Households with a small dining area eat as four on most days and as six a few times a month. They need an extendable pedestal dining table that one person can lengthen, with no loose parts to lift out, carry or store elsewhere. The everyday surface must stand up to plates, cutlery and wet cloths. The table lives indoors, is used with ordinary dining chairs, and is finished in white. It is delivered in pieces and put together at home by two people with simple hand tools.

We expect to sell 1,500 a year. The maker is a furniture works that machines, presses, veneers, upholsters and finishes wood and board. It buys from regional suppliers of glass, castings, plastic mouldings, turned parts, sheet metal, tube work and cabinet fittings.

| Need | Target or limit |
|---|---|
| Length shut | 1,200 to 1,550 mm |
| Length extended | at least 1,600 mm |
| Width | 700 to 900 mm |
| Height, for ordinary chairs | 740 to 760 mm |
| Knee room, outer 250 mm of each long side | at least 580 mm above the floor |
| Height of anything underfoot | at most 15 mm |
| Spread load, extended | 50 kg |
| Leaning load, 50 mm inside any edge, extended | 350 N, no tipping or damage |
| Hand force to extend or shut | at most 50 N |
| Joints in the top | steps up to 0.5 mm, gaps up to 1 mm |
| Mass | at most 90 kg |
| Largest piece to carry in | 1,600 × 900 × 200 mm |
| Works cost | at most €300 |

## Design

**What six diners and one leaning elbow ask for**

I take 1,400 mm shut, 1,800 mm extended, 800 mm wide and 750 mm high. The ends bow by 57 mm, so each extended side keeps about 1,670 mm of straight edge, or nearly 560 mm a place.

The hard case is 350 N near an extended corner, at 793 mm along and 350 mm across from the centre. It governs the runners and the frame. The same force at the middle of an end, 850 mm out, governs the legs and base.

**Where the extra length hides**

| Choice | Taken | Alternative | Why it loses |
|---|---|---|---|
| Extension | Halves part; a folded leaf swings up between them | Leaves drawn from under a fixed top | To shut it, one end of the top is lifted. Even a 1,200 × 700 top in 17.5 mm MDF weighs 11 kg, so that takes 54 N |
| Leaf | Two hinged panels | One panel | It is as long as the top is wide, so it cannot lie crosswise between rails under that top |
| Everyday face | 4 mm glass on MDF | 10 mm glass alone | No room in its edge for 8 mm locating pins |
| Runners | One channel a side for both halves | A separate channel for each half | The hold-down force at the inner end doubles, as worked out below |
| Base | 6 mm steel | MDF | Equal stiffness needs about 25 mm, which is over the 15 mm step |

The leaf is 400 × 800 mm. Folded, it lies in a well 550 mm wide, between 648 and 723 mm above the floor. The halves slide over it at 728 mm. Knees therefore have 648 mm.

The leaf sees little use, so it is plain lacquered MDF, 22 mm thick. That saves the cost and weight of glass where the hand has to lift. The halves are 17.5 mm board, a 0.5 mm adhesive bed and 4 mm glass, which also makes 22 mm.

**Holding up a half that hangs out**

The runners lie about 270 mm either side of the centreline. A corner load outside them puts 350 × 620/541 = 401 N on the near one. With the leaf in use, 215 mm of balls still carry the moving rail, centred 342 mm from the middle. The moment is 401 × 0.451 = 181 N m, plus about 15 N m from the half's weight. For this load I ask the supplier for 300 N m a rail.

The 900 mm channel crosses both cross tubes, which are 505 mm apart. At the far tube it lifts with 401 × 541/505 = 430 N. A separate channel ending at the middle would have a 252 mm lever and lift with about 860 N.

The near tube takes about 900 N, 130 mm beyond the riser under it: 117 N m. A 40 × 20 mm MDF member would see 44 MPa and break. A 40 × 20 × 2.5 steel tube sees about 95 MPa at its nut hole, against a yield of 235. Someone seated on the corner, at 750 N, makes it 240 N m and about 195 MPa; a 2 mm wall would then see about 225.

Each half travels 225 mm, 25 more than the leaf needs, so that the pins, which stand out 10 mm, come free.

**Swinging the leaf without a loose part**

The front panel is screwed to two plates on a 12 mm steel bar, which turns in plastic bushes. The rear panel trails on four concealed hinges and slides over a felt-covered rest. Extended, both panels lie on the long rails through 3 mm felt. The bar's lugs are slotted, 2 mm up or down, to level the leaf with the halves.

Pins and sleeves align the edges. Toggle latches under the halves draw their joints tight, two to each joint extended and four on the single joint shut. They stand 14.5 mm below the board, and 15 mm edge strips hide them.

Gearing the halves together and damping the leaf would both add cost. I leave out the gearing: the halves move separately, and a hand leads the leaf.

**A V of two legs on a thin foot**

Two identical curved legs share one foot area and sweep opposite ways. A 765 × 280 × 25 mm plate ties their heads and keeps the V from spreading. The end load gives 350 × 0.85 = 298 N m at the feet. If one foot took it all, two bolts with a 210 mm lever would pull 0.7 kN each. At 5 N m an M8 bolt clamps with 5/(0.2 × 0.008) = 3.1 kN.

The legs are hollow, because solid ones would add about 5 kg each and use up nearly all of the mass limit.

The outer floor pads stand 435 and 200 mm from the centre. The table weighs 78 kg, or 765 N:

- Side: 350 × 0.15 = 53 N m tips, 765 × 0.2 = 153 N m holds.
- End: 350 × 0.415 = 145 N m tips, 765 × 0.435 = 333 N m holds.

**Materials and making at 1,500 a year**

No piece needs a casting or a moulding tool. The two halves are alike and so are the two legs, which doubles the batches.

| Pieces | Material | Process and what it asks |
|---|---|---|
| Top boards, leaf panels | MDF | Boards faced to suit their measured panes, panels sanded to match; routed from the underside, sprayed, edges bored; blind holes stop short of the face; warning printed on the front panel's underside |
| End, side and leaf strips | MDF | Machined, glued on bare, sprayed with the board |
| Long rails, risers, rest, pedestal plate | MDF | Sawn, routed, lacquered; stock thickness |
| Leg cheeks | MDF, 12 mm | Routed; rebates locate the other pieces |
| Leg skins | Plywood, 4 mm | Cut flat, sprung into the rebates and glued |
| Foot and head blocks | Plywood, 24 mm | Sawn and bored; straight end cuts |
| Base core | Mild steel, 6 mm | Laser cut, countersunk, powder coated |
| Base face | Stainless steel, 1 mm | Laser cut, rim pressed; rounded corners |
| Cross tubes and end plates | Mild steel | Sawn or laser cut, drilled, welded, powder coated |
| Runner brackets, pivot lugs | Mild steel, 3 and 4 mm | Laser cut, brackets bent, powder coated |
| Swing bar and plates | Mild steel | Turned or laser cut, welded, zinc plated |

Bought parts are the glass and its adhesive sheet, runners, hinges, latches and catch plates, pins and sleeves, bushes, strap, felt, rubber washers and fasteners.

**From works to dining room**

1. At the works, glue up the legs with their tee nuts inside, and bond the base face to its core.
2. Build the top unit: bar and lugs, cross tubes, rails with runners, risers and rest, leaf, halves, latches.
3. At home, bolt the legs to the base from below with eight bolts.
4. Bolt the pedestal plate to the legs with six.
5. Set the top unit on the plate and bolt it from below with four. Two keys, 5 and 6 mm, do all of it.

**Check against the brief**

| Target | Verdict |
|---|---|
| Lengths, width, height | Met: 1,400 and 1,800 × 800 × 750 mm |
| Knee room | Met: 648 mm with the leaf stowed, 667 mm under the rails |
| Height underfoot | Met: 10 mm |
| Everyday surface | Not yet shown: glass sheds water, but rough plate feet can scratch it, and a wet cloth can wet the boards' lacquered edges at the joint; both to be tried |
| Spread load | Met once the supplier confirms the runners: 60 kg puts about 40 N m on each, its half's weight included, against the 300 N m asked for |
| Leaning, tipping | Met at sides and ends, and at corners, where neither lever is longer |
| Leaning, damage | To be tested; the sums hold if the runners reach 300 N m |
| Hand force | To be tested with the damper; about 40 N estimated at the strap without it; the force on the latch levers and the pull on the halves are still to be worked out |
| Steps | Missed on some tables: 0 as drawn, but where the halves meet, two boards, two panes and the pin play, at 0.2 mm each, could add up to 1.0 mm; so each board is faced to suit its measured pane, and the leaf panels are sanded to match, all within 0.1 mm, which leaves 0.1 + 0.1 + 0.2 = 0.4 mm; the pin bores and the adhesive beds, which that sum leaves out, may together add only 0.1 mm, and their scatter must still be checked |
| Gaps | Met: 0.6 mm at the fold, and 0.6 mm between the shut panes, below their 0.8 mm arrises; each pane is bonded against a stop 0.3 mm from the joint, as 0.5 mm would make the gap 1.0 mm and leave no slack for a pane cut small |
| Mass | Met as drawn: 78 kg, which leaves 12 kg for the damper and stronger runners |
| Largest piece | Met: top unit, 1,400 × 800 × 140 mm |
| Works cost | Not costed; served by like halves and legs, the unglazed leaf, and no gearing; to be costed before release, with the damper and stronger runners |

Weak spots, of which I accept only the sag:

- A leaf let go falls onto felt with an estimated 8.6 J, and fingers are not yet spared: the swing bar needs a damper, to be sized within the 50 N hand force and linked from below, since the halves pass 10 mm above the bar's axis; it adds cost.
- A loaded corner may sag by up to 7 mm, and the thin base's flex adds to that.
- An extended corner is not a seat: 750 N there puts about 400 N m on one runner. People will sit there, so the runners, now asked for only 300 N m, must be rated above that, longer if need be, as the frame has no height to spare. They are still to be sized, and add cost and mass; the legs and base must be checked for the same load. Even so, 333/0.415 = 802 N at the middle of an end tips the table, so a warning against sitting there is printed beside the lifting strap, on the side of the leaf that lies uppermost in the well.

The model that follows has neither the damper nor the stronger runners yet, and both hold up its release; the printed warning isn't in it yet either. The pin bores and adhesive beds must be right before the first batch.

design.py (build123d, millimetres) builds the pieces and their assembly, and ends with product, the parts list, where each made piece names the folder of its shop programs. Its other words: bodies: what moves as one, the first standing still; joins: how the copies of a body hold; joints: a tree, each at 0 in the pose drawn; after: joints that move first; holds_by: the pair that keeps a setting, or hand, or load; flexible: thin and springy; stops: copies that meet at the end of a range; order: each copy with the way it comes from, and how far; show: about six seconds of the product at work; slack: loose by nature, but captive; carries: the load of its use; yearly: how many are made in a year; spec: the ratings, loads, sizes and flows of such a product. Part 1 of 2:

FILE: design.py
"""Extendable pedestal dining table with a butterfly leaf, drawn extended."""
from math import asin, cos, degrees, radians, sin, sqrt, tan

from build123d import *


# Base: a stainless face with a turned-down rim, over a steel ballast plate
BASE_L, BASE_W, BASE_R = 930, 460, 25
FACE_T, RIM_H, RIM_R = 1, 5, 2
CORE_T = 6
CORE_INSET = FACE_T + RIM_R
BASE_HOLE, BASE_SINK = 10, 18  # for ISO 10642 M8
PAD_T, PAD_D = 3, 40  # felt
FLOOR_PADS = [(s * x, t * 200) for x in (140, 435) for s in (-1, 1) for t in (-1, 1)]

# Leg, lying flat: x along the table, y up the leg, z through it
LEG_H, LEG_T, LEG_GAP, LEG_FOOT, LEG_EDGE_R = 575, 98, 2, 260, 4
LEG_HEEL, LEG_TIP, TIP_H = 268, 378, 12  # its top runs from heel to blunt tip
BACK_R, BELLY_R = 900, 700  # the convex and the concave side
CHEEK_T, REBATE, SKIN_T, BLOCK_H = 12, 6, 4, 24  # hollow build
BLOCK_W = LEG_T - 2 * (CHEEK_T - REBATE)
FOOT_BOLTS = [(x, across) for x in (-80, 80) for across in (-22, 22)]
HEAD_BOLTS = [(290, -22), (290, 22), (338, 0)]
TEE_HOLE = 10  # for M8 tee nuts, whose flanges lie inside the leg, so that the bolts clamp the blocks

# Pedestal plate and frame
BOARD_T, EDGE_R = 25, 2
PLATE_L, PLATE_W, PLATE_R = 765, 280, 3
BOLT_HOLE, BOLT_RECESS_D, BOLT_RECESS_H = 9, 26, 4
LEG_BOLT_HOLE = 10  # wide, for the scatter of the legs' heads
RISER_X, RISER_H, RISER_BOLT_Y = 252.5, 57, 120
RAIL_L, RAIL_H, FRAME_W = 905, 58, 600
WELL_Y = FRAME_W / 2 - BOARD_T  # inner face of a long rail
TUBE_W, TUBE_H, TUBE_WALL, TUBE_R, STEEL_T, CORNER_R = 40, 20, 2.5, 4, 4, 3  # welded cross members
TUBE_L = 2 * (WELL_Y - STEEL_T)
END_PLATE_L, END_SCREWS = 124, (-52, -32, 32, 52)
RISER_SCREW_Y, ACCESS_D = 20, 10
NUT_HOLE, NUT_RECESS_D, NUT_RECESS_H = 11, 17, 1.5  # for M8 rivet nuts; their heads are let in, so that the tube lies on the riser
REST_Y, REST_W, REST_NOSE_R, REST_SCREWS = 63, 50, 4, (-10, 10)  # far enough back that the hinges pass it freely
FELT_L, FELT_DROP = 380, 12  # over its nose
REST_L = 2 * RISER_X + BOARD_T
SCREW_HOLE, SCREW_SINK, PILOT_D = 4.5, 8, 2.8  # for 4 mm wood screws
PILOT_DEPTH, SHORT_PILOT, LONG_PILOT = 17, 14.5, 21
WASHER_D, WASHER_T = 24, 2  # ISO 7093 M8

# Top, with z = 0 at the underside of its boards
HALF_L, TOP_W, LEAF_L, BOW, TOP_CORNER_R = 700, 800, 400, 57, 8
LEAF_T, GLASS_T, GLASS_SETBACK, GLASS_ARRIS = 22, 4, 0.5, 0.8
GLASS_JOINT = 0.3  # each pane is bonded against a stop this far from the joint
BED_T = 0.5  # the adhesive bed under the glass
TOP_T = LEAF_T - GLASS_T - BED_T  # faced down from 18, so that glass and leaf lie flush
BEVEL_H, BEVEL_ANGLE, STRIP_DROP = 10, 30, 15  # the bevel runs on across strips glued under the edge
STRIP_INSET, SIDE_STRIP_L, GROOVE_H, GROOVE_PLAY = 55, 580, 3, 0.2  # the strips lie in a groove
BOW_R = ((TOP_W / 2) ** 2 + BOW**2) / (2 * BOW)
PIN_YS, PIN_Z, PIN_D, PIN_OUT, SLEEVE_D, PIN_DEPTH = (50, 300), 9, 8, 10, 10, 14
PIN_BORE_DEPTH = PIN_DEPTH + 1

# Runners: on each side one steel channel lies on both cross tubes and holds a moving rail for each half
CHANNEL_L, CHANNEL_SINK = 900, 4  # let into the long rail
SLIDE_X, SLIDE_L, SLIDE_H, SLIDE_DEEP, SLIDE_T = 6, 400, 38, 16, 2.5
SLIDE_TRAVEL, SQUEEZE = 225, 0.5  # the shut halves squeeze a rubber buffer, which keeps the top from rolling
SLIDE_OUT = LEAF_L / 2  # with the leaf in use
OVERTRAVEL = SLIDE_TRAVEL - SLIDE_OUT  # frees the pins
SLIDE_SCREWS = (60, 180, 266, 406)  # each side of the middle
BRACKET_T, BRACKET_W, BRACKET_H = 3, 27, 39
BRACKET_HOLE = 5.5  # for M5 in the web; wide in the flange, to set each half on the leaf's pins
WEB_SCREWS, FLANGE_SCREWS, FLANGE_SCREW_Y = (-175, -105, -35, 35, 105, 175), (-182, -60, 60, 182), 16
BRACKET_X, BRACKET_Y = SLIDE_X + SLIDE_L / 2, WELL_Y + CHANNEL_SINK - SLIDE_DEEP
SLIDE_DROP = PAD_T + RAIL_H - TUBE_H - SLIDE_H / 2  # the slide's middle below the top

# Butterfly leaf
FOLD_GAP, HEEL_H = 0.6, 5  # the fold's lower edges are chamfered, to clear the pedestal plate
HEEL_W = HEEL_H / tan(radians(BEVEL_ANGLE))
HINGE_XS, BARREL_D, BARREL_L, BARREL_Z = (-144, -104, 104, 144), 12, 13.5, 13.5  # concealed barrel hinges
HINGE_Z = LEAF_T + 0.4  # they turn about a line just above the face
BAR_Y, BAR_D, JOURNAL_D, JOURNAL_L, BAR_CHAMFER, BAR_ROOT_R = -83, 12, 7.95, 10, 0.5, 0.4
BUSH_D, BUSH_FLANGE_T, LUG_W, LUG_R = 10, 1, 40, 8  # for flanged bushes 8 x 10
LUG_BOLTS, LUG_HOLE, LUG_SET = (-10, 10), 6.6, 2  # M6 in slots: the leaf is set up or down to the halves' pins
LUG_X = RISER_X - TUBE_W / 2 - STEEL_T  # inner face of a pivot lug
RUBBER_T = 3  # a squeezed washer at each shoulder takes up the bar's end play
BAR_L = 2 * (LUG_X - BUSH_FLANGE_T - RUBBER_T + SQUEEZE)  # between its shoulders
BAR_PLATE_X, BAR_PLATE_L, BAR_PLATE_W = 160, 40, 64
BAR_SCREWS = [(x, y) for x in (-11, 11) for y in (-22, 22)]
STRAP_Y, STRAP_PITCH, BUMPER_X = -318, 150, 150

# Toggle latches 80 x 20, all on the halves, draw each joint tight at both sides; x runs from the lever's pivot toward the catch plate
LEVER_L, LEVER_W, LATCH_W, LATCH_T, RIVET_D = 38, 13, 20, 1, 3
BAIL_T, BAIL_H, BAIL_BOW, BAIL_PIN = 0.8, 5, 1.7, 2.5
LEVER_Z, LEVER_R, BAIL_X, BAIL_Z, BAIL_REACH = 7, 5.5, -6, 6, 19.5
LATCH_SCREWS, CATCH_SCREWS = [(-43, 0), (-53, 0)], [(8, -5.5), (8, 5.5)]
LATCH_HOLE, LATCH_PILOT = 3.2, 2  # for 3 mm wood screws
LATCH_YS = (-334, 312)  # on a half, in two lanes between rail and edge strip, so that the shut halves' latches lie side by side
CATCH_X = 12  # a catch plate's hook, from the joint
LATCH_DRAW = 0.5  # the shut latch stretches its bail
LATCH_X = BAIL_REACH + LATCH_DRAW - CATCH_X

# Heights above the floor
BASE_Z = PAD_T + CORE_T + FACE_T
PLATE_Z = BASE_Z + LEG_H
RISER_Z = PLATE_Z + BOARD_T
FRAME_Z = RISER_Z + RISER_H
TOP_Z = FRAME_Z + RAIL_H + PAD_T
BAR_Z = TOP_Z - STEEL_T - BAR_D / 2
REST_Z = 2 * BAR_Z - TOP_Z - 2 * HINGE_Z - PAD_T  # the stowed leaf lies on its felt

UP = (Align.CENTER, Align.CENTER, Align.MIN)
DOWN = (Align.CENTER, Align.CENTER, Align.MAX)
SIDES = (1, -1)


def facing(point, normal):
    """The place of a hole or screw in a face that looks along normal."""
    return Plane(point, z_dir=normal).location


def arc_centre(start, end, radius):
    chord = Vector(end) - Vector(start)
    return Vector(start) + chord / 2 + Vector(chord.Y, -chord.X).normalized() * sqrt(radius**2 - chord.length**2 / 4)


def on_arc(centre, radius, y):
    return Vector(centre.X - sqrt(radius**2 - (y - centre.Y) ** 2), y)


BACK = arc_centre((-LEG_FOOT / 2, 0), (LEG_HEEL, LEG_H), BACK_R)
BELLY = arc_centre((LEG_FOOT / 2, 0), (LEG_TIP, LEG_H - TIP_H), BELLY_R)
# Each skin: centre, inner radius, and the angles at which it starts and ends
BACK_SKIN = (BACK, BACK_R - SKIN_T, asin(-BACK.Y / (BACK_R - SKIN_T)), asin((LEG_H - BACK.Y) / BACK_R))
BELLY_SKIN = (BELLY, BELLY_R, asin(-BELLY.Y / (BELLY_R + SKIN_T)), asin((LEG_H - TIP_H - BELLY.Y) / BELLY_R))


# ---------- Base ----------

BASE_BOLTS = [(s * x, s * (-(LEG_T + LEG_GAP) / 2 - across)) for s in SIDES for x, across in FOOT_BOLTS]


def tray(inset, floor, top):
    """The base face's form, upside down, so far inside its outer skin."""
    with BuildPart() as form:
        with BuildSketch(Plane.XY.offset(floor)):
            RectangleRounded(BASE_L - 2 * inset, BASE_W - 2 * inset, BASE_R - inset)
        extrude(amount=top - floor)
        fillet(form.edges().group_by(Axis.Z)[0], RIM_R + FACE_T - inset)
    return form.part


def make_base_face():
    with BuildPart() as face:
        add(tray(0, 0, RIM_H))
        add(tray(FACE_T, FACE_T, RIM_H), mode=Mode.SUBTRACT)
        with Locations(*BASE_BOLTS):
            Hole(BASE_HOLE / 2)
    return face.part


def core_outline():
    with BuildSketch() as outline:
        RectangleRounded(BASE_L - 2 * CORE_INSET, BASE_W - 2 * CORE_INSET, BASE_R - CORE_INSET)
        with Locations(*BASE_BOLTS):
            Circle(BASE_HOLE / 2, mode=Mode.SUBTRACT)
    return outline.face()


def make_base_core():
    with BuildPart() as core:
        extrude(core_outline(), CORE_T)
        with Locations(*[facing((x, y, 0), (0, 0, -1)) for x, y in BASE_BOLTS]):
            CounterSinkHole(BASE_HOLE / 2, BASE_SINK / 2, counter_sink_angle=90)
    return core.part


# ---------- Legs ----------

def leg_outline():
    with BuildSketch() as outline:
        with BuildLine():
            Line((LEG_FOOT / 2, 0), (-LEG_FOOT / 2, 0))
            RadiusArc((-LEG_FOOT / 2, 0), (LEG_HEEL, LEG_H), BACK_R)
            Polyline((LEG_HEEL, LEG_H), (LEG_TIP, LEG_H), (LEG_TIP, LEG_H - TIP_H))
            RadiusArc((LEG_FOOT / 2, 0), (LEG_TIP, LEG_H - TIP_H), BELLY_R)
        make_face()
    return outline.face()


def leg_field():
    """What the rebates for skins and blocks leave standing on a cheek's inner face."""
    back = [on_arc(BACK, BACK_R - SKIN_T, y) for y in (BLOCK_H, LEG_H - BLOCK_H)]
    belly = [on_arc(BELLY, BELLY_R + SKIN_T, y) for y in (BLOCK_H, LEG_H - BLOCK_H)]
    with BuildSketch() as field:
        with BuildLine():
            RadiusArc(*back, BACK_R - SKIN_T)
            RadiusArc(*belly, BELLY_R + SKIN_T)
            for ends in zip(back, belly):
                Line(*ends)
        make_face()
    return field.face()


def cheek(inward):
    """Its show face lies on z = 0."""
    with BuildPart() as board:
        extrude(leg_outline(), CHEEK_T - REBATE, dir=(0, 0, inward))
        fillet(board.edges().filter_by(GeomType.CIRCLE).filter_by_position(Axis.Z, 0, 0), LEG_EDGE_R)
        extrude(Pos(Z=inward * (CHEEK_T - REBATE)) * leg_field(), REBATE, dir=(0, 0, inward))
    return board.part


def make_outer_cheek():
    return cheek(-1)


def make_inner_cheek():
    return cheek(1)


def skin(centre, radius, start, end):
    with BuildPart() as strip:
        with BuildSketch(Plane(centre, x_dir=(-cos(start), sin(start), 0), z_dir=(-sin(start), -cos(start), 0))):
            with Locations((radius + SKIN_T / 2, 0)):
                Rectangle(SKIN_T, BLOCK_W)
        revolve(axis=Axis(centre, (0, 0, -1)), revolution_arc=degrees(end - start))
    return strip.part


def make_back_skin():
    return skin(*BACK_SKIN)


def make_belly_skin():
    return skin(*BELLY_SKIN)


def block_ends(y):
    """x of a block's two sawn ends at its lower and upper face: a chord of the back, at 45 degrees or less, and a tangent to the belly."""
    lean = asin((y + BLOCK_H / 2 - BELLY.Y) / (BELLY_R + SKIN_T))
    middle = on_arc(BELLY, BELLY_R + SKIN_T, y + BLOCK_H / 2).X
    low, high = (on_arc(BACK, BACK_R - SKIN_T, h).X for h in (y, y + BLOCK_H))
    return [max(low, high - BLOCK_H), high], [middle + s * BLOCK_H / 2 * tan(lean) for s in (-1, 1)]


def block(y, bolts):
    back, belly = block_ends(y)
    with BuildPart() as wood:
        with BuildSketch():
            Polygon((back[0], y), (belly[0], y), (belly[1], y + BLOCK_H), (back[1], y + BLOCK_H), align=None)
        extrude(amount=BLOCK_W / 2, both=True)
        split(bisect_by=Plane.YZ.offset(LEG_TIP), keep=Keep.BOTTOM)
        with Locations(*[facing((x, y, across), (0, -1, 0)) for x, across in bolts]):
            Hole(TEE_HOLE / 2)
    return wood.part


def make_foot_block():
    return block(0, FOOT_BOLTS)


def make_head_block():
    return block(LEG_H - BLOCK_H, HEAD_BOLTS)


# ---------- Pedestal plate and frame ----------

PLATE_BOLTS = [(s * x, s * (-(LEG_T + LEG_GAP) / 2 - across)) for s in SIDES for x, across in HEAD_BOLTS]
RISER_BOLTS = [(s * RISER_X, t * RISER_BOLT_Y) for s in SIDES for t in SIDES]
CHANNEL_SCREWS = [s * x for s in SIDES for x in SLIDE_SCREWS]
CHANNEL_PILOTS = [(x, TUBE_H + SLIDE_H / 2) for x in CHANNEL_SCREWS]
FRAME_PILOTS = [(s * RISER_X + x, TUBE_H / 2) for s in SIDES for x in END_SCREWS]
CHANNEL_PILOT = CHANNEL_SINK + PILOT_DEPTH + 1
REBATE_Y = TUBE_H - 1  # clear of the channel, which bears on the tubes
NOTCH_H = FRAME_Z - REST_Z + BOARD_T
NOTCH_W = REST_W + 1


def make_pedestal_plate():
    with BuildPart() as plate:
        with BuildSketch():
            RectangleRounded(PLATE_L, PLATE_W, PLATE_R)
        extrude(amount=BOARD_T)
        fillet(plate.edges().group_by(Axis.Z)[-1], EDGE_R)
        with Locations(*[(x, y, BOARD_T) for x, y in PLATE_BOLTS]):
            CounterBoreHole(LEG_BOLT_HOLE / 2, BOLT_RECESS_D / 2, BOLT_RECESS_H)
        with Locations(*RISER_BOLTS):
            Hole(BOLT_HOLE / 2)
    return plate.part


def make_riser():
    with BuildPart() as riser:
        Box(BOARD_T, PLATE_W, RISER_H, align=UP)
        with Locations((0, REST_Y, RISER_H)):  # housing for the leaf rest
            Box(BOARD_T, NOTCH_W, NOTCH_H, align=DOWN, mode=Mode.SUBTRACT)
        with Locations(*[(0, s * RISER_BOLT_Y, RISER_H) for s in SIDES]):
            CounterBoreHole(BOLT_HOLE / 2, NUT_RECESS_D / 2, NUT_RECESS_H)
        with Locations(*[(0, s * RISER_SCREW_Y, RISER_H) for s in SIDES], *[(0, REST_Y + y, RISER_H - NOTCH_H) for y in REST_SCREWS]):
            Hole(PILOT_D / 2, LONG_PILOT)
    return riser.part


def make_leaf_rest():
    with BuildPart() as rest:
        Box(REST_L, REST_W, BOARD_T, align=DOWN)
        fillet(rest.edges().filter_by(Axis.X).group_by(Axis.Z)[-1], REST_NOSE_R)
        with Locations(*[(s * RISER_X, y) for s in SIDES for y in REST_SCREWS]):
            CounterSinkHole(SCREW_HOLE / 2, SCREW_SINK / 2, counter_sink_angle=90)
    return rest.part


def make_long_rail():
    """Lying on its inner face."""
    with BuildPart() as rail:
        Box(RAIL_L, RAIL_H, BOARD_T, align=(Align.CENTER, Align.MIN, Align.MIN))
        fillet(rail.edges().group_by(Axis.Z)[-1], EDGE_R)
        with Locations((0, REBATE_Y)):
            Box(RAIL_L, RAIL_H, CHANNEL_SINK, align=(Align.CENTER, Align.MIN, Align.MIN), mode=Mode.SUBTRACT)
        for pilots, depth in (CHANNEL_PILOTS, CHANNEL_PILOT), (FRAME_PILOTS, PILOT_DEPTH):
            with Locations(*[facing((x, y, 0), (0, 0, -1)) for x, y in pilots]):
                Hole(PILOT_D / 2, depth)
    return rail.part


def make_cross_tube():
    with BuildPart() as tube:
        with BuildSketch(Plane.XZ):
            with Locations((0, TUBE_H / 2)):
                RectangleRounded(TUBE_W, TUBE_H, TUBE_R)
                RectangleRounded(TUBE_W - 2 * TUBE_WALL, TUBE_H - 2 * TUBE_WALL, TUBE_R - TUBE_WALL, mode=Mode.SUBTRACT)
        extrude(amount=TUBE_L / 2, both=True)
        for y, z, d in (RISER_BOLT_Y, TUBE_WALL, NUT_HOLE), (RISER_SCREW_Y, TUBE_WALL, SCREW_HOLE), (RISER_SCREW_Y, TUBE_H, ACCESS_D):
            with Locations((0, y, z), (0, -y, z)):
                Hole(d / 2, TUBE_WALL)
        with Locations(*[facing((TUBE_W / 2, BAR_Y + y, TUBE_H / 2), (1, 0, 0)) for y in LUG_BOLTS]):
            Hole(LUG_HOLE / 2)
    return tube.part


def plate_outline(length, width, screws):
    with BuildSketch() as outline:
        RectangleRounded(length, width, CORNER_R)
        with Locations(*screws):
            Circle(SCREW_HOLE / 2, mode=Mode.SUBTRACT)
    return outline.face()


def end_plate_outline():
    return plate_outline(END_PLATE_L, TUBE_H, [(x, 0) for x in END_SCREWS])


def make_end_plate():
    with BuildPart() as plate:
        extrude(end_plate_outline(), STEEL_T)
    return plate.part


def lug_outline():
    """The bar's axis is its origin; its foot laps the side of the cross tube."""
    foot = FRAME_Z - BAR_Z
    with BuildSketch() as outline:
        with BuildLine():
            base = Polyline((-LUG_W / 2, foot + TUBE_H), (-LUG_W / 2, foot), (LUG_W / 2, foot), (LUG_W / 2, foot + TUBE_H))
            eye = CenterArc((0, 0), LUG_R, 20, 140)
            Line(base @ 1, eye @ 0)
            Line(eye @ 1, base @ 0)
        make_face()
        fillet(outline.vertices().group_by(Axis.Y)[0], CORNER_R)
        with Locations(*[(x, foot + TUBE_H / 2) for x in LUG_BOLTS]):
            SlotCenterToCenter(2 * LUG_SET, LUG_HOLE, rotation=90, mode=Mode.SUBTRACT)
    return outline.face()


def make_pivot_lug():
    with BuildPart() as lug:
        extrude(lug_outline(), STEEL_T)
        Hole(BUSH_D / 2)
    return lug.part


def make_runner_bracket():
    """Upside down: the flange that carries the top lies on z = 0."""
    with BuildPart() as bracket:
        with BuildSketch(Plane.YZ) as section:
            Rectangle(BRACKET_W, BRACKET_T, align=Align.MIN)
            Rectangle(BRACKET_T, BRACKET_H, align=Align.MIN)
            for corner, radius in ((0, 0), 2 * BRACKET_T), ((BRACKET_T, BRACKET_T), BRACKET_T):
                fillet(section.vertices().sort_by_distance(corner)[0], radius)
        extrude(amount=SLIDE_L / 2, both=True)
        fillet(bracket.edges().filter_by(Axis.Y).group_by(Axis.Z)[-1] + bracket.edges().filter_by(Axis.Z).group_by(Axis.Y)[-1], CORNER_R)
        with Locations(*[(x, FLANGE_SCREW_Y, BRACKET_T) for x in FLANGE_SCREWS]):
            Hole(BRACKET_HOLE / 2, BRACKET_T)
        with Locations(*[facing((x, BRACKET_T, SLIDE_DROP), (0, 1, 0)) for x in WEB_SCREWS]):
            Hole(BRACKET_HOLE / 2, BRACKET_T)
    return bracket.part


# ---------- Top ----------

HALF_PILOTS = [(BRACKET_X + x, s * (BRACKET_Y - FLANGE_SCREW_Y)) for s in SIDES for x in FLANGE_SCREWS]
HALF_LATCH_PILOTS = [(LATCH_X - x, y + lane) for lane in LATCH_YS for x, y in LATCH_SCREWS] + [(CATCH_X + x, y - lane) for lane in LATCH_YS for x, y in CATCH_SCREWS]


def bevel_inset(z):
    return (BEVEL_H - z) / tan(radians(BEVEL_ANGLE))


def top_outline(inset=0, start=0, corner=0):
    with BuildSketch() as outline:
        with Locations((start, 0)):
            Rectangle(2 * HALF_L, TOP_W - 2 * inset, align=(Align.MIN, Align.CENTER))
        with Locations(Location((HALF_L - BOW_R, 0), 180)):
            Circle(BOW_R - inset, mode=Mode.INTERSECT)
        if corner:
            fillet(outline.vertices().group_by(Axis.X)[-1], corner)
    return outline.face()


def strip_outline(start):
    return top_outline(bevel_inset(0), start, TOP_CORNER_R)

def inside_bevel():
    """All that the bevel leaves of a half: a cone at the bowed end, planes at the sides."""
    low, high = bevel_inset(-STRIP_DROP), bevel_inset(TOP_T)
    with BuildPart() as body:
        with BuildSketch(Plane.YZ):
            Polygon((low - TOP_W / 2, -STRIP_DROP), (TOP_W / 2 - low, -STRIP_DROP), (TOP_W / 2 - high, TOP_T), (high - TOP_W / 2, TOP_T), align=None)
        extrude(amount=2 * HALF_L)
        with Locations((HALF_L - BOW_R, 0, -STRIP_DROP)):
            Cone(BOW_R - low, BOW_R - high, STRIP_DROP + TOP_T, rotation=(0, 0, 180), align=UP, mode=Mode.INTERSECT)
    return body.part


def make_top_board():
    with BuildPart() as board:
        extrude(top_outline(corner=TOP_CORNER_R), TOP_T)
        add(inside_bevel(), mode=Mode.INTERSECT)
        with BuildSketch():
            add(strip_outline(0))
            Rectangle(2 * (SIDE_STRIP_L - GROOVE_PLAY), TOP_W - 2 * (STRIP_INSET + GROOVE_PLAY), mode=Mode.SUBTRACT)
        extrude(amount=GROOVE_H, mode=Mode.SUBTRACT)
        for pilots, d in (HALF_PILOTS, PILOT_D), (HALF_LATCH_PILOTS, LATCH_PILOT):
            with Locations(*[facing((x, y, 0), (0, 0, -1)) for x, y in pilots]):
                Hole(d / 2, SHORT_PILOT)
        for side, d in (-1, PIN_D), (1, SLEEVE_D):  # pins to one side, sleeves to the other, so both halves are alike
            with Locations(*[facing((0, side * y, PIN_Z), (-1, 0, 0)) for y in PIN_YS]):
                Hole(d / 2, PIN_BORE_DEPTH)
    return board.part

def make_end_strip():
    with BuildPart() as strip:
        extrude(Pos(Z=-STRIP_DROP) * strip_outline(SIDE_STRIP_L), STRIP_DROP + GROOVE_H)
        add(inside_bevel(), mode=Mode.INTERSECT)
    return strip.part


STRIP_SECTION = [(bevel_inset(0), 0), (bevel_inset(-STRIP_DROP), -STRIP_DROP), (STRIP_INSET, -STRIP_DROP), (STRIP_INSET, GROOVE_H), (bevel_inset(0), GROOVE_H)]


def edge_strip(length):
    """The top's edge lies on y = 0."""
    with BuildPart() as strip:
        with BuildSketch(Plane.YZ):
            Polygon(*STRIP_SECTION, align=None)
        extrude(amount=length / 2, both=True)
    return strip.part


def make_side_strip():
    return edge_strip(SIDE_STRIP_L)


def make_leaf_strip():
    return edge_strip(LEAF_L)


def make_glass():
    with BuildPart() as glass:
        extrude(top_outline(GLASS_SETBACK, GLASS_JOINT, TOP_CORNER_R), GLASS_T)
        chamfer(glass.edges().group_by(Axis.Z)[-1], GLASS_ARRIS)
    return glass.part


def make_glass_bed():
    with BuildPart() as bed:
        extrude(top_outline(2 * GLASS_SETBACK, 2 * GLASS_SETBACK, TOP_CORNER_R), BED_T)
    return bed.part


# ---------- Leaf ----------

FRONT_PILOTS = [(s * STRAP_PITCH / 2, STRAP_Y) for s in SIDES] + [(s * BAR_PLATE_X + x, BAR_Y + y) for s in SIDES for x, y in BAR_SCREWS]
LEAF_CATCH_PILOTS = [(s * (LEAF_L / 2 - CATCH_X - x), y + s * lane) for s, lane in zip(SIDES, LATCH_YS) for x, y in CATCH_SCREWS]
BARRELS = [(x, -FOLD_GAP / 2, BARREL_Z) for x in HINGE_XS]
BARREL_BORE = BARREL_L + 0.5


def make_rear_panel():
    """The fold lies on y = 0, the table's edge at -y."""
    with BuildPart() as panel:
        with BuildSketch(Plane.YZ) as section:
            Polygon((-FOLD_GAP / 2 - HEEL_W, 0), (-FOLD_GAP / 2, HEEL_H), (-FOLD_GAP / 2, LEAF_T), (-TOP_W / 2, LEAF_T), (-TOP_W / 2, BEVEL_H),
                    (bevel_inset(0) - TOP_W / 2, 0), align=None)
            fillet(section.vertices().sort_by_distance((-TOP_W / 2, LEAF_T))[0], EDGE_R)
            with Locations((bevel_inset(0) - TOP_W / 2, 0)):
                Rectangle(STRIP_INSET + GROOVE_PLAY - bevel_inset(0), GROOVE_H, align=Align.MIN, mode=Mode.SUBTRACT)
        extrude(amount=LEAF_L / 2, both=True)
        with Locations(*[facing(p, (0, 1, 0)) for p in BARRELS]):
            Hole(BARREL_D / 2, BARREL_BORE)
        with Locations(*[facing((x, y, 0), (0, 0, -1)) for x, y in LEAF_CATCH_PILOTS]):
            Hole(LATCH_PILOT / 2, SHORT_PILOT)
        for side, d in (-1, PIN_D), (1, SLEEVE_D):
            with Locations(*[facing((side * LEAF_L / 2, -y, PIN_Z), (side, 0, 0)) for y in PIN_YS]):
                Hole(d / 2, PIN_BORE_DEPTH)
    return panel.part


def make_front_panel():
    with BuildPart() as panel:
        add(make_rear_panel())
        with Locations(*[facing((x, y, 0), (0, 0, -1)) for x, y in FRONT_PILOTS]):
            Hole(PILOT_D / 2, PILOT_DEPTH)
    return panel.part


def make_swing_bar():
    with BuildPart() as bar:
        Cylinder(BAR_D / 2, BAR_L)
        Cylinder(JOURNAL_D / 2, BAR_L + 2 * JOURNAL_L)
        ends = bar.edges().filter_by(GeomType.CIRCLE).group_by(Axis.Z)
        chamfer(ends[0] + ends[-1], BAR_CHAMFER)
        fillet([e for e in bar.edges().filter_by(GeomType.CIRCLE) if e.radius < BAR_D / 2 and abs(e.arc_center.Z) < BAR_L / 2 + BAR_ROOT_R], BAR_ROOT_R)
    return bar.part


def bar_plate_outline():
    return plate_outline(BAR_PLATE_L, BAR_PLATE_W, BAR_SCREWS)


def make_bar_plate():
    with BuildPart() as plate:
        extrude(bar_plate_outline(), STEEL_T)
    return plate.part


# ---------- Bought parts ----------

BALL_D, BALL_Y, BALL_Z, INNER_H, SLIDE_LUG, COLLAR_H = 8, 14, 8.5, 22, 4, 4
CAGE_X = SLIDE_X + SLIDE_LUG + SLIDE_TRAVEL


def channel(height, back, lip, start, end):
    with BuildPart() as rail:
        with BuildSketch(Plane.YZ.offset(start)):
            with Locations((0, (back + lip) / 2)):
                Rectangle(height, abs(lip - back))
            with Locations((0, (back + lip) / 2 + (SLIDE_T if lip > back else -SLIDE_T))):
                Rectangle(height - 2 * SLIDE_T, abs(lip - back), mode=Mode.SUBTRACT)
        extrude(amount=end - start)
        fillet(rail.edges().filter_by(Axis.X).filter_by_position(Axis.Z, back, back), SLIDE_T)
    return rail.part


def ball_rows(start, end, radius):
    with BuildPart() as rows:
        with BuildSketch(Plane.YZ.offset(start)):
            with Locations(*[(s * BALL_Y, BALL_Z) for s in SIDES]):
                Circle(radius)
        extrude(amount=end - start)
    return rows.part


def make_slide_fixed_rail():
    with BuildPart() as rail:
        add(channel(SLIDE_H, 0, SLIDE_DEEP - 1, -CHANNEL_L / 2, CHANNEL_L / 2))
        for s in SIDES:
            add(ball_rows(s * CAGE_X, s * CHANNEL_L / 2, BALL_D / 2))  # caged balls
        with Locations(*[(x, 0, SLIDE_T) for x in CHANNEL_SCREWS]):
            Hole(SCREW_HOLE / 2)
    return rail.part


def make_slide_moving_rail():
    with BuildPart() as rail:
        add(channel(INNER_H, SLIDE_DEEP, BALL_Z - BALL_D / 2, 0, SLIDE_L))
        add(ball_rows(SLIDE_LUG, SLIDE_L, BALL_D / 2 + 0.05), mode=Mode.SUBTRACT)
        with Locations(*[(0, s * (INNER_H / 2 + 1), BALL_Z) for s in SIDES]):  # outer stop: lugs that meet the cage
            Box(SLIDE_LUG, 4, 4, align=(Align.MIN, Align.CENTER, Align.CENTER))
        with Locations(*[(SLIDE_L / 2 + x, 0, SLIDE_DEEP) for x in WEB_SCREWS]):  # M5 collars
            Cylinder(4, COLLAR_H, align=DOWN)
            Hole(2.5)
        with Locations(*[(x - SLIDE_X - SLIDE_OUT, 0, SLIDE_DEEP) for x in SLIDE_SCREWS[2:]]):
            Hole(ACCESS_D / 2)
    return rail.part


def make_slide_buffer():
    with BuildPart() as buffer:
        with Locations((0, 0, SLIDE_T)):
            Box(2 * (SLIDE_X + SQUEEZE), SLIDE_H - 2 * SLIDE_T, SLIDE_DEEP - 1 - SLIDE_T, align=UP)
    return buffer.part


def make_hinge_barrel(own, other):
    """The fold is the x axis."""
    with BuildPart() as barrel:
        with BuildSketch(Plane.XZ.offset(FOLD_GAP / 2)):
            with Locations((0, BARREL_Z - HINGE_Z)):
                Circle(BARREL_D / 2 - 0.05)
        extrude(amount=BARREL_L)
        for xs, play, mode in (other, 0.1, Mode.SUBTRACT), (own, 0, Mode.ADD):
            with BuildSketch(Plane.XZ.rotated((-65, 0, 0))):
                with Locations(*[(x, -10) for x in xs]):
                    Rectangle(1.5 + play, 4 + play)
            revolve(axis=Axis.X, revolution_arc=130 + 10 * play, mode=mode)
    return barrel.part


def make_latch_base():
    wide, ear = LEVER_W - 2 * LATCH_T - 0.3, LEVER_R - LATCH_T - 0.3
    with BuildPart() as base:
        with BuildSketch(Plane.XZ):
            Polygon((LATCH_SCREWS[1][0] - 5, 0), (ear, 0), (ear, LEVER_Z), (-ear, LEVER_Z), (-ear, LATCH_T), (LATCH_SCREWS[1][0] - 5, LATCH_T), align=None)
            with Locations((0, LEVER_Z)):
                Circle(ear)
        extrude(amount=wide / 2, both=True)
        with Locations((0, 0, LATCH_T)):
            Box(LATCH_W, wide - 2 * LATCH_T, LATCH_W, align=UP, mode=Mode.SUBTRACT)
            with Locations(*LATCH_SCREWS):
                Hole(LATCH_HOLE / 2)
        with Locations((-LEVER_L / 2, 0)):  # stops the lever just past dead centre
            Box(LATCH_T, wide, LEVER_Z + LEVER_R - LATCH_T, align=UP)
        with Locations(facing((0, 0, LEVER_Z), (0, 1, 0))):  # rivet
            Cylinder(RIVET_D / 2, LEVER_W + 1.4)
            with Locations(*[(0, 0, s * (LEVER_W / 2 + 0.4)) for s in SIDES]):
                Cylinder(0.8 * RIVET_D, 0.6)
    return base.part


def make_latch_lever():
    top, tail = LEVER_Z + LEVER_R, -LEVER_L
    with BuildPart() as lever:
        with BuildSketch(Plane.XZ):
            for x, z, r in (0, LEVER_Z, LEVER_R), (BAIL_X, BAIL_Z, BAIL_H / 2), (0.72 * tail, top - LATCH_T, LATCH_T):
                with Locations((x, z)):
                    Circle(r)
            make_hull()
            Polygon((0.7 * tail, top - LATCH_T), (0.7 * tail, top), (0.85 * tail, top), (tail, top + 2 * LATCH_T), (tail, top + LATCH_T),
                    (0.85 * tail, top - LATCH_T), align=None)  # finger tab
        extrude(amount=LEVER_W / 2, both=True)
        with Locations((0, 0, top - LATCH_T), (LEVER_L, 0, top)):
            Box(2 * LEVER_L, LEVER_W - 2 * LATCH_T, top, align=DOWN, mode=Mode.SUBTRACT)
        with Locations(facing((0, 0, LEVER_Z), (0, 1, 0))):
            Hole(RIVET_D / 2 + 0.05)
        with Locations(facing((BAIL_X, 0, BAIL_Z), (0, 1, 0))):  # the bail's pin
            Cylinder(BAIL_PIN / 2, LATCH_W - 2 * BAIL_BOW + 1)
    return lever.part


def make_latch_bail():
    """Its bowed legs are the spring that keeps the joint tight."""
    y, back, front = (LATCH_W - BAIL_T) / 2 - BAIL_BOW, BAIL_X - BAIL_H / 2, BAIL_REACH + BAIL_T / 2
    with BuildPart() as bail:
        with BuildSketch(Plane.XY.offset(BAIL_Z)):
            for grow, mode in (BAIL_T / 2, Mode.ADD), (-BAIL_T / 2, Mode.SUBTRACT):
                side = [(back, y + grow), (0, y + grow), (front / 2, y + BAIL_BOW + grow), (front + grow, y + grow)]
                Polygon(*[(x, -y) for x, y in side], *side[::-1], align=None, mode=mode)
        extrude(amount=BAIL_H / 2, both=True)
        with Locations(facing((BAIL_X, 0, BAIL_Z), (0, 1, 0))):
            Hole(BAIL_PIN / 2 + 0.05)
    return bail.part


def make_catch_plate():
    """The bail bears on its hook at x = 0."""
    curl, curl_r = BAIL_Z + BAIL_H / 2, 2
    with BuildPart() as plate:
        with BuildSketch(Plane.XZ):
            with Locations((curl_r, curl)):
                Circle(curl_r + LATCH_T)
                Circle(curl_r, mode=Mode.SUBTRACT)
                Rectangle(LATCH_W, LATCH_W, align=(Align.MAX, Align.MIN), mode=Mode.INTERSECT)
            Rectangle(LATCH_T, curl, align=(Align.MAX, Align.MIN))
        extrude(amount=LATCH_W / 4, both=True)
        Box(CATCH_SCREWS[0][0] + 4.4, LATCH_W, LATCH_T, align=(Align.MIN, Align.CENTER, Align.MIN))
        with Locations(*CATCH_SCREWS):
            Hole(LATCH_HOLE / 2)
    return plate.part


def make_rest_felt():
    with BuildPart() as felt:
        for grow, mode in (PAD_T, Mode.ADD), (0, Mode.SUBTRACT):
            with BuildSketch(Plane.YZ) as section:
                with Locations((REST_W / 2 - REST_NOSE_R, -FELT_DROP)):
                    Rectangle(REST_W - REST_NOSE_R + grow, FELT_DROP + grow, align=(Align.MAX, Align.MIN))
                fillet(section.vertices().sort_by_distance((-REST_W, FELT_DROP))[0], REST_NOSE_R + grow)
            extrude(amount=FELT_L / 2, both=True, mode=mode)
    return felt.part


def make_lifting_strap():
    cap, width, rise = 30, 24, 14
    span = (STRAP_PITCH - cap) / 2 + 2
    with BuildPart() as strap:
        with BuildSketch(Plane.XZ):
            with BuildLine():
                for lift in 1, STEEL_T - 0.5:
                    ThreePointArc((-span, lift), (0, rise - STEEL_T + lift), (span, lift))
                for s in SIDES:
                    Line((s * span, 1), (s * span, STEEL_T - 0.5))
            make_face()
        extrude(amount=width / 2 - 2, both=True)
        with Locations(*[(s * STRAP_PITCH / 2, 0) for s in SIDES]):
            Box(cap, width, STEEL_T, align=UP)
            Hole(SCREW_HOLE / 2)
    return strap.part


def turned(*profile, key=0, cross=0):
    """A round standard part from its (radius, z) outline, with a hexagon socket or a cross recess in its top."""
    top = max(z for _, z in profile)
    with BuildPart() as part:
        with BuildSketch(Plane.XZ):
            Polygon(*profile, align=None)
        revolve(axis=Axis.Z)
        if key or cross:
            with BuildSketch(Plane.XY.offset(top)):
                if key:
                    RegularPolygon(key / 2, 6, major_radius=False)
                else:
                    Rectangle(cross, cross / 4)
                    Rectangle(cross / 4, cross)
            extrude(amount=-0.6 * key - 0.4 * cross, mode=Mode.SUBTRACT)
    return part.part


def ring(bore, outside, height):
    return turned((bore / 2, 0), (outside / 2, 0), (outside / 2, height), (bore / 2, height))


def pan_screw(d, length):
    return turned((0, -length), (d / 2, d - length), (d / 2, 0), (d, 0), (d, 0.45 * d), (0.65 * d, 0.75 * d), (0, 0.75 * d), cross=d)


def wood_screw(d, length):
    return turned((0, -length), (d / 2, 1.2 * d - length), (d / 2, -d / 2), (d, 0), (0, 0), cross=d)


def button_screw(d, length, head, height, key):
    return turned((0, -length), (d / 2, -length), (d / 2, 0), (head / 2, 0), (head / 2, 0.15 * height), (0.43 * head, 0.55 * height), (0.22 * head, height), (0, height), key=key)


def make_base_bolt():
    return turned((0, -35), (4, -35), (4, -4.96), (8.96, 0), (0, 0), key=5)


def make_riser_bolt():
    return turned((0, -100), (4, -100), (4, 0), (6.5, 0), (6.5, 7.2), (5.8, 8), (0, 8), key=6)


def make_tee_nut():  # without the four prongs that bite into the wood
    return turned((4, -9.5), (4.9, -9.5), (4.9, 0), (11, 0), (11, 1.5), (4, 1.5))


def make_lug_nut():
    with BuildPart() as nut:
        with BuildSketch():
            RegularPolygon(5, 6, major_radius=False)
        extrude(amount=5.2)
        Cylinder(4.7, 7, align=UP)
        Hole(3)
    return nut.part


def make_rivet_nut():
    return turned((4.5, NUT_RECESS_H), (4.5, -8.5), (4, -8.5), (4, -16.5), (5.45, -16.5), (5.45, 0), (8, 0), (8, NUT_RECESS_H))


def make_bush():
    return turned((4, BUSH_FLANGE_T), (4, -4.5), (4.6, -4.5), (BUSH_D / 2, -3.7), (BUSH_D / 2, 0), (7.5, 0), (7.5, BUSH_FLANGE_T))


def make_pin():
    r = PIN_D / 2 - 0.05
    return turned((0, -PIN_DEPTH), (r, -PIN_DEPTH), (r, PIN_OUT / 2), (r / 2, PIN_OUT), (0, PIN_OUT))


def make_sleeve():
    r = PIN_D / 2 + 0.15
    return turned((r, -PIN_DEPTH), (SLEEVE_D / 2 - 0.05, -PIN_DEPTH), (SLEEVE_D / 2 - 0.05, 0), (r + 0.4, 0), (r, -0.6))


def make_felt_pad():
    return turned((0, 0), (0, -PAD_T), (PAD_D / 2, -PAD_T), (PAD_D / 2, 0))


if __name__ == "__main__":
    FLIP = Rot(180, 0, 0)
    turns = [Rot(), Rot(Z=180)]  # right, then left; front, then rear
    legs = [t * Pos(0, -(LEG_T + LEG_GAP) / 2, BASE_Z) * Rot(90, 0, 0) for t in turns]
    crosses = [Pos(s * RISER_X, 0, FRAME_Z) for s in SIDES]
    end_plates = [c * t * Pos(0, -WELL_Y, TUBE_H / 2) * Rot(-90, 0, 0) for c in crosses for t in turns]
    lugs = [Plane((s * LUG_X, BAR_Y, BAR_Z), x_dir=(0, s, 0), z_dir=(s, 0, 0)).location for s in SIDES]
    lug_bolts = [g * Pos(x, FRAME_Z + TUBE_H / 2 - BAR_Z) for g in lugs for x in LUG_BOLTS]
    lug_washers = [b * FLIP for b in lug_bolts] + [b * Pos(Z=STEEL_T + TUBE_W) for b in lug_bolts]
    channels = [t * Pos(0, -WELL_Y - CHANNEL_SINK, TOP_Z - SLIDE_DROP) * Rot(-90, 0, 0) for t in turns]
    slides = [channels[c] * turns[t] * Pos(SLIDE_X + SLIDE_OUT, 0) for c, t in ((0, 0), (1, 1), (1, 0), (0, 1))]
    halves = [t * Pos(LEAF_L / 2, 0, TOP_Z) for t in turns]
    brackets = [h * Pos(BRACKET_X, 0) * t * Pos(0, -BRACKET_Y) * Rot(0, 180, 0) for h in halves for t in turns]
    panels = [t * Pos(Z=TOP_Z) for t in turns]
    bar_plates = [Pos(s * BAR_PLATE_X, BAR_Y, TOP_Z) * FLIP for s in SIDES]
    hinges = [Pos(x, 0, TOP_Z + HINGE_Z) for x in HINGE_XS]
    strap = Pos(0, STRAP_Y, TOP_Z) * FLIP
    latches = [h * Pos(LATCH_X, y) * Rot(0, 180, 0) for h in halves for y in LATCH_YS]
    catches = [h * Pos(CATCH_X, -y) * FLIP for h in halves for y in LATCH_YS]
    catches += [p * t * Pos(LEAF_L / 2 - CATCH_X, y) * Rot(0, 180, 0) for p in panels for t, y in zip(turns, LATCH_YS)]
    pins = [h * facing((0, -y, PIN_Z), (-1, 0, 0)) for h in halves for y in PIN_YS] + [p * facing((-LEAF_L / 2, -y, PIN_Z), (-1, 0, 0)) for p in panels for y in PIN_YS]
    sleeves = [h * facing((0, y, PIN_Z), (-1, 0, 0)) for h in halves for y in PIN_YS] + [p * facing((LEAF_L / 2, -y, PIN_Z), (1, 0, 0)) for p in panels for y in PIN_YS]
    recess_z = RISER_Z - BOLT_RECESS_H
    screw_15, screw_16, screw_20 = pan_screw(3, 15), pan_screw(4, 16), pan_screw(4, 20)
    pad, tee_nut, washer = make_felt_pad(), make_tee_nut(), ring(8.4, WASHER_D, WASHER_T)

    def at(places, piece):
        return [place * piece for place in places]

    assembly = Compound(children=[
        Pos(Z=PAD_T) * make_base_core(),  # Base core-1
        Pos(Z=BASE_Z) * FLIP * make_base_face(),  # Base face-1
        *at([Pos(x, y, PAD_T) for x, y in FLOOR_PADS], pad),  # Floor pad
        *at([Pos(x, y, PAD_T) * FLIP for x, y in BASE_BOLTS], make_base_bolt()),  # Base bolt
        *at([g * Pos(Z=LEG_T / 2) for g in legs], make_outer_cheek()),  # Outer cheek
        *at([g * Pos(Z=-LEG_T / 2) for g in legs], make_inner_cheek()),  # Inner cheek
        *at(legs, make_back_skin()),  # Back skin
        *at(legs, make_belly_skin()),  # Belly skin
        *at(legs, make_foot_block()),  # Foot block
        *at(legs, make_head_block()),  # Head block
        *at([Pos(x, y, BASE_Z + BLOCK_H) for x, y in BASE_BOLTS], tee_nut),  # Foot nut
        *at([Pos(x, y, PLATE_Z - BLOCK_H) * FLIP for x, y in PLATE_BOLTS], tee_nut),  # Head nut
        Pos(Z=PLATE_Z) * make_pedestal_plate(),  # Pedestal plate-1
        *at([Pos(x, y, recess_z) for x, y in PLATE_BOLTS], washer),  # Plate washer
        *at([Pos(x, y, recess_z + WASHER_T) for x, y in PLATE_BOLTS], button_screw(8, 50, 14, 4.4, 5)),  # Plate bolt
        *at([Pos(x, y, PLATE_Z) * FLIP for x, y in RISER_BOLTS], washer),  # Riser washer

        *at([Pos(x, y, PLATE_Z - WASHER_T) * FLIP for x, y in RISER_BOLTS], ring(8.8, 14.8, WASHER_T)),  # Spring washer
        *at([Pos(x, y, PLATE_Z - 2 * WASHER_T) * FLIP for x, y in RISER_BOLTS], make_riser_bolt()),  # Riser bolt
        *at([c * Pos(Z=-RISER_H) for c in crosses], make_riser()),  # Riser
        *at([c * Pos(0, s * RISER_SCREW_Y, TUBE_WALL) for c in crosses for s in SIDES], screw_20),  # Riser screw
        Pos(0, REST_Y, REST_Z) * make_leaf_rest(),  # Leaf rest-1
        Pos(0, REST_Y, REST_Z) * make_rest_felt(),  # Rest felt-1
        *at([Pos(s * RISER_X, REST_Y + y, REST_Z) for s in SIDES for y in REST_SCREWS], wood_screw(4, 45)),  # Rest screw
        *at(crosses, make_cross_tube()),  # Cross tube
        *at(end_plates, make_end_plate()),  # End plate
        *at(lugs, make_pivot_lug()),  # Pivot lug
        *at([g * FLIP for g in lugs], make_bush()),  # Pivot bush
        *at([g * FLIP * Pos(Z=BUSH_FLANGE_T) for g in lugs], ring(8.4, 16, RUBBER_T)),  # Bar washer
        *at(lug_washers, ring(6.4, 12, 1.6)),  # Lug washer
        *at([w * Pos(Z=1.6) for w in lug_washers[:4]], button_screw(6, 55, 10.5, 3.3, 4)),  # Lug bolt
        *at([w * Pos(Z=1.6) for w in lug_washers[4:]], make_lug_nut()),  # Lug nut
        *at([Pos(x, y, FRAME_Z) * FLIP for x, y in RISER_BOLTS], make_rivet_nut()),  # Rivet nut
        *at([t * Pos(0, -WELL_Y, FRAME_Z) * Rot(90, 0, 0) for t in turns], make_long_rail()),  # Long rail

        *at([e * Pos(x, 0, STEEL_T) for e in end_plates for x in END_SCREWS], screw_20),  # Frame screw
        *at(channels, make_slide_fixed_rail()),  # Slide fixed rail
        *at(channels, make_slide_buffer()),  # Slide buffer
        *at(slides, make_slide_moving_rail()),  # Slide moving rail
        *at([c * Pos(x, 0, SLIDE_T) for c in channels for x in CHANNEL_SCREWS], screw_20),  # Slide screw
        *at(brackets, make_runner_bracket()),  # Runner bracket
        *at([b * facing((x, BRACKET_T, SLIDE_DROP), (0, 1, 0)) for b in brackets for x in WEB_SCREWS], button_screw(5, 8, 9.5, 2.75, 3)),  # Bracket screw
        *at([b * Pos(x, FLANGE_SCREW_Y, BRACKET_T) for b in brackets for x in FLANGE_SCREWS], screw_16),  # Top screw
        *at(halves, make_top_board()),  # Top board
        *at([h * Pos(Z=TOP_T) for h in halves], make_glass_bed()),  # Glass bed
        *at([h * Pos(Z=TOP_T + BED_T) for h in halves], make_glass()),  # Glass
        *at(halves, make_end_strip()),  # End strip
        *at([h * Pos(SIDE_STRIP_L / 2, 0) * t * Pos(0, -TOP_W / 2) for h in halves for t in turns], make_side_strip()),  # Side strip
        panels[0] * make_front_panel(),  # Front panel-1
        panels[1] * make_rear_panel(),  # Rear panel-1
        *at([p * Pos(0, -TOP_W / 2) for p in panels], make_leaf_strip()),  # Leaf strip
        *at([p * Pos(s * BUMPER_X, -WELL_Y) for p in panels for s in SIDES], pad),  # Leaf bumper
        *at(hinges, make_hinge_barrel((-1.6, 1.6), (0,))),  # Hinge front barrel
        *at([h * turns[1] for h in hinges], make_hinge_barrel((0,), (-1.6, 1.6))),  # Hinge rear barrel
        Pos(0, BAR_Y, BAR_Z) * Rot(0, 90, 0) * make_swing_bar(),  # Swing bar-1
        *at(bar_plates, make_bar_plate()),  # Bar plate
        *at([b * Pos(x, y, STEEL_T) for b in bar_plates for x, y in BAR_SCREWS], screw_20),  # Bar screw
        strap * make_lifting_strap(),  # Lifting strap-1
        *at([strap * Pos(s * STRAP_PITCH / 2, 0, STEEL_T) for s in SIDES], screw_20),  # Strap screw
        *at(pins, make_pin()),  # Alignment pin
        *at(sleeves, make_sleeve()),  # Alignment sleeve
        *at(latches, make_latch_base()),  # Latch base
        *at(latches, make_latch_lever()),  # Latch lever
        *at(latches, make_latch_bail()),  # Latch bail
        *at([g * Pos(x, y, LATCH_T) for g in latches for x, y in LATCH_SCREWS], screw_15),  # Latch screw
        *at(catches, make_catch_plate()),  # Catch plate
        *at([g * Pos(x, y, LATCH_T) for g in catches for x, y in CATCH_SCREWS], screw_15),  # Catch screw
    ])


WHITE = "#fbfbf7 paint"  # lacquer; legs, halves and panels are glued up bare, then filled, sanded and sprayed whole


def each(name, first, last):
    return [f"{name}-{k}" for k in range(first, last + 1)]


def share(name, count, k):
    """The k-th set of so many copies."""
    return each(name, (k - 1) * count + 1, k * count)


def put(copies, way=None, travel=60):
    copies = [copies] if isinstance(copies, str) else copies
    return {"put": copies, "from": way, "travel": travel} if way else {"put": copies}


def made(name, material="MDF", finish=WHITE):
    return {name: {"folder": name.lower().replace(" ", "_"), "material": material, "finish": finish}}


def chipboard_screw(d, length):
    return {"bought": f"pan head chipboard screw {d} x {length}", "material": "zinc steel", "finish": "zinc steel",
            "threads": [{"male": True, "d": d, "pitch": -0.45 * d, "from": [0, 0, 0], "to": [0, 0, -length]}]}


ABOVE, BELOW, RIGHT, LEFT, FRONT, REAR = [0, 0, 1], [0, 0, -1], [1, 0, 0], [-1, 0, 0], [0, -1, 0], [0, 1, 0]
SLIDE = {"bought": "table extension ball runner 38 x 16 x 900, two rails 400 that open 225, 8 mm balls, 150 kg, 300 N m a rail",
         "material": "zinc steel", "finish": "blackened steel"}  # black zinc
HINGE = {"bought": "concealed barrel hinge 12 x 13.5, opens 180, brass", "material": "brass", "finish": "brass"}
LATCH = {"bought": "toggle latch 80 x 20, exposed base, spring strip bail, zinc steel, 500 N", "material": "zinc steel", "finish": "zinc steel"}
TEE_NUT = {"bought": "tee nut M8 x 11, four prongs, steel", "material": "mild steel", "finish": "zinc steel", "grams": 6.1,
           "threads": [{"male": False, "d": 8, "pitch": 1.25, "from": [0, 0, -9.5], "to": [0, 0, 1.5]}]}
WASHER = {"bought": "large or penny washer ISO7093 M8, 24 x 2, zinc steel", "material": "zinc steel"}
PANELS = {1: "Front panel-1", 2: "Rear panel-1"}
# Each latch: the half that carries it, its side, its lane, and the leaf's catch plate that it pulls; shut, it pulls the other half's
LATCHES = {1: ("right half", 1, LATCH_YS[0], 5), 2: ("right half", 1, LATCH_YS[1], 8), 3: ("left half", -1, LATCH_YS[0], 7), 4: ("left half", -1, LATCH_YS[1], 6)}


def latched(lever, bail):
    return {f"{joint} {k}": angle for k in LATCHES for joint, angle in (("lever", lever), ("bail", bail))}


UNLATCH = [(0, 0), (80, 65), (130, 115), (130, 150)]  # lever and bail: the bail slides out of the hook, then drops clear
LEVER_OPEN, BAIL_OPEN = UNLATCH[-1]
PARTED = {"right slide": OVERTRAVEL, "left slide": OVERTRAVEL}
OPENED = {**latched(LEVER_OPEN, BAIL_OPEN), **PARTED}
STOWED = {**latched(LEVER_OPEN, BAIL_OPEN), "swing": 180, "fold": 180}
# Swing and fold of the leaf when its strap leads it: the rear panel slides on the rear runner, then rides over the rest's felt
TRAIL = [(50, 68), (60, 88), (76, 111), (100, 132), (180, 180)]


def fittings(k):
    return [*share("Catch screw", 4, k), *[c for name in ("Catch plate", "Alignment pin", "Alignment sleeve") for c in share(name, 2, k)]]


def half_body(k):
    return [f"Top board-{k}", f"Glass bed-{k}", f"Glass-{k}", f"End strip-{k}", *fittings(k), *share("Bracket screw", 12, k), *share("Top screw", 8, k),
            *share("Latch screw", 4, k), *[c for name in ("Side strip", "Runner bracket", "Slide moving rail", "Latch base") for c in share(name, 2, k)]]


def panel_body(k):
    return [PANELS[k], f"Leaf strip-{k}", *share("Leaf bumper", 2, k), *fittings(k + 2)]


def leg_steps(k, out):
    return [{"group": f"leg {k}", "steps": [
        {"group": f"foot {k}", "steps": [put(f"Foot block-{k}"), put(share("Foot nut", 4, k), ABOVE)]},
        {"group": f"head {k}", "steps": [put(f"Head block-{k}"), put(share("Head nut", 3, k), BELOW)]},
        put(f"Inner cheek-{k}"), put([f"Back skin-{k}", f"Belly skin-{k}"], out, 120), put(f"@foot {k}", out, 120), put(f"@head {k}", out, 120),
        put(f"Outer cheek-{k}", out)]},
        put(f"@leg {k}", ABOVE), put(share("Base bolt", 4, k), BELOW)]


def cross_steps(k):
    return {"group": f"cross member {k}", "steps": [
        put(f"Cross tube-{k}"), put(f"End plate-{2 * k - 1}", FRONT), put(f"End plate-{2 * k}", REAR), put(share("Rivet nut", 2, k), BELOW)]}


def lug_steps(k, out, inward):
    return [put(f"Bar washer-{k}", out), {"group": f"lug {k}", "steps": [put(f"Pivot lug-{k}"), put(f"Pivot bush-{k}", inward)]}, put(f"@lug {k}", out),
            cross_steps(k), put(f"@cross member {k}", out), put(share("Lug washer", 2, k), inward, 10), put(share("Lug bolt", 2, k), inward),
            put(share("Lug washer", 2, k + 2), out), put(share("Lug nut", 2, k), out)]


def latch_steps(k):
    clear = -LATCHES[k][1] * 4  # of the catch plate's hook
    return [{"put": [f"Latch {part}-{k}" for part in ("base", "lever", "bail")], "path": [[clear, 0, 0], [0, 0, -60]]},
            put(share("Latch screw", 2, k), BELOW)]


def rail_steps(k, out, inward, slides):
    return [{"group": f"rail {k}", "steps": [
        put(f"Long rail-{k}"), put([f"Slide fixed rail-{k}", f"Slide buffer-{k}", *[f"Slide moving rail-{n}" for n in slides]], inward),
        put(share("Slide screw", 8, k), inward), put([f"Runner bracket-{n}" for n in slides], inward),
        put([c for n in slides for c in share("Bracket screw", 6, n)], inward)]},
        put(f"@rail {k}", out), put(share("Frame screw", 4, k) + share("Frame screw", 4, k + 2), inward)]


def panel_steps(k, pin_side, sleeve_side):
    return {"group": f"panel {k}", "steps": [
        put(PANELS[k]), put(f"Leaf strip-{k}", BELOW), put(share("Alignment pin", 2, k + 2), pin_side),
        put(share("Alignment sleeve", 2, k + 2), sleeve_side), put(share("Leaf bumper", 2, k), BELOW)]}
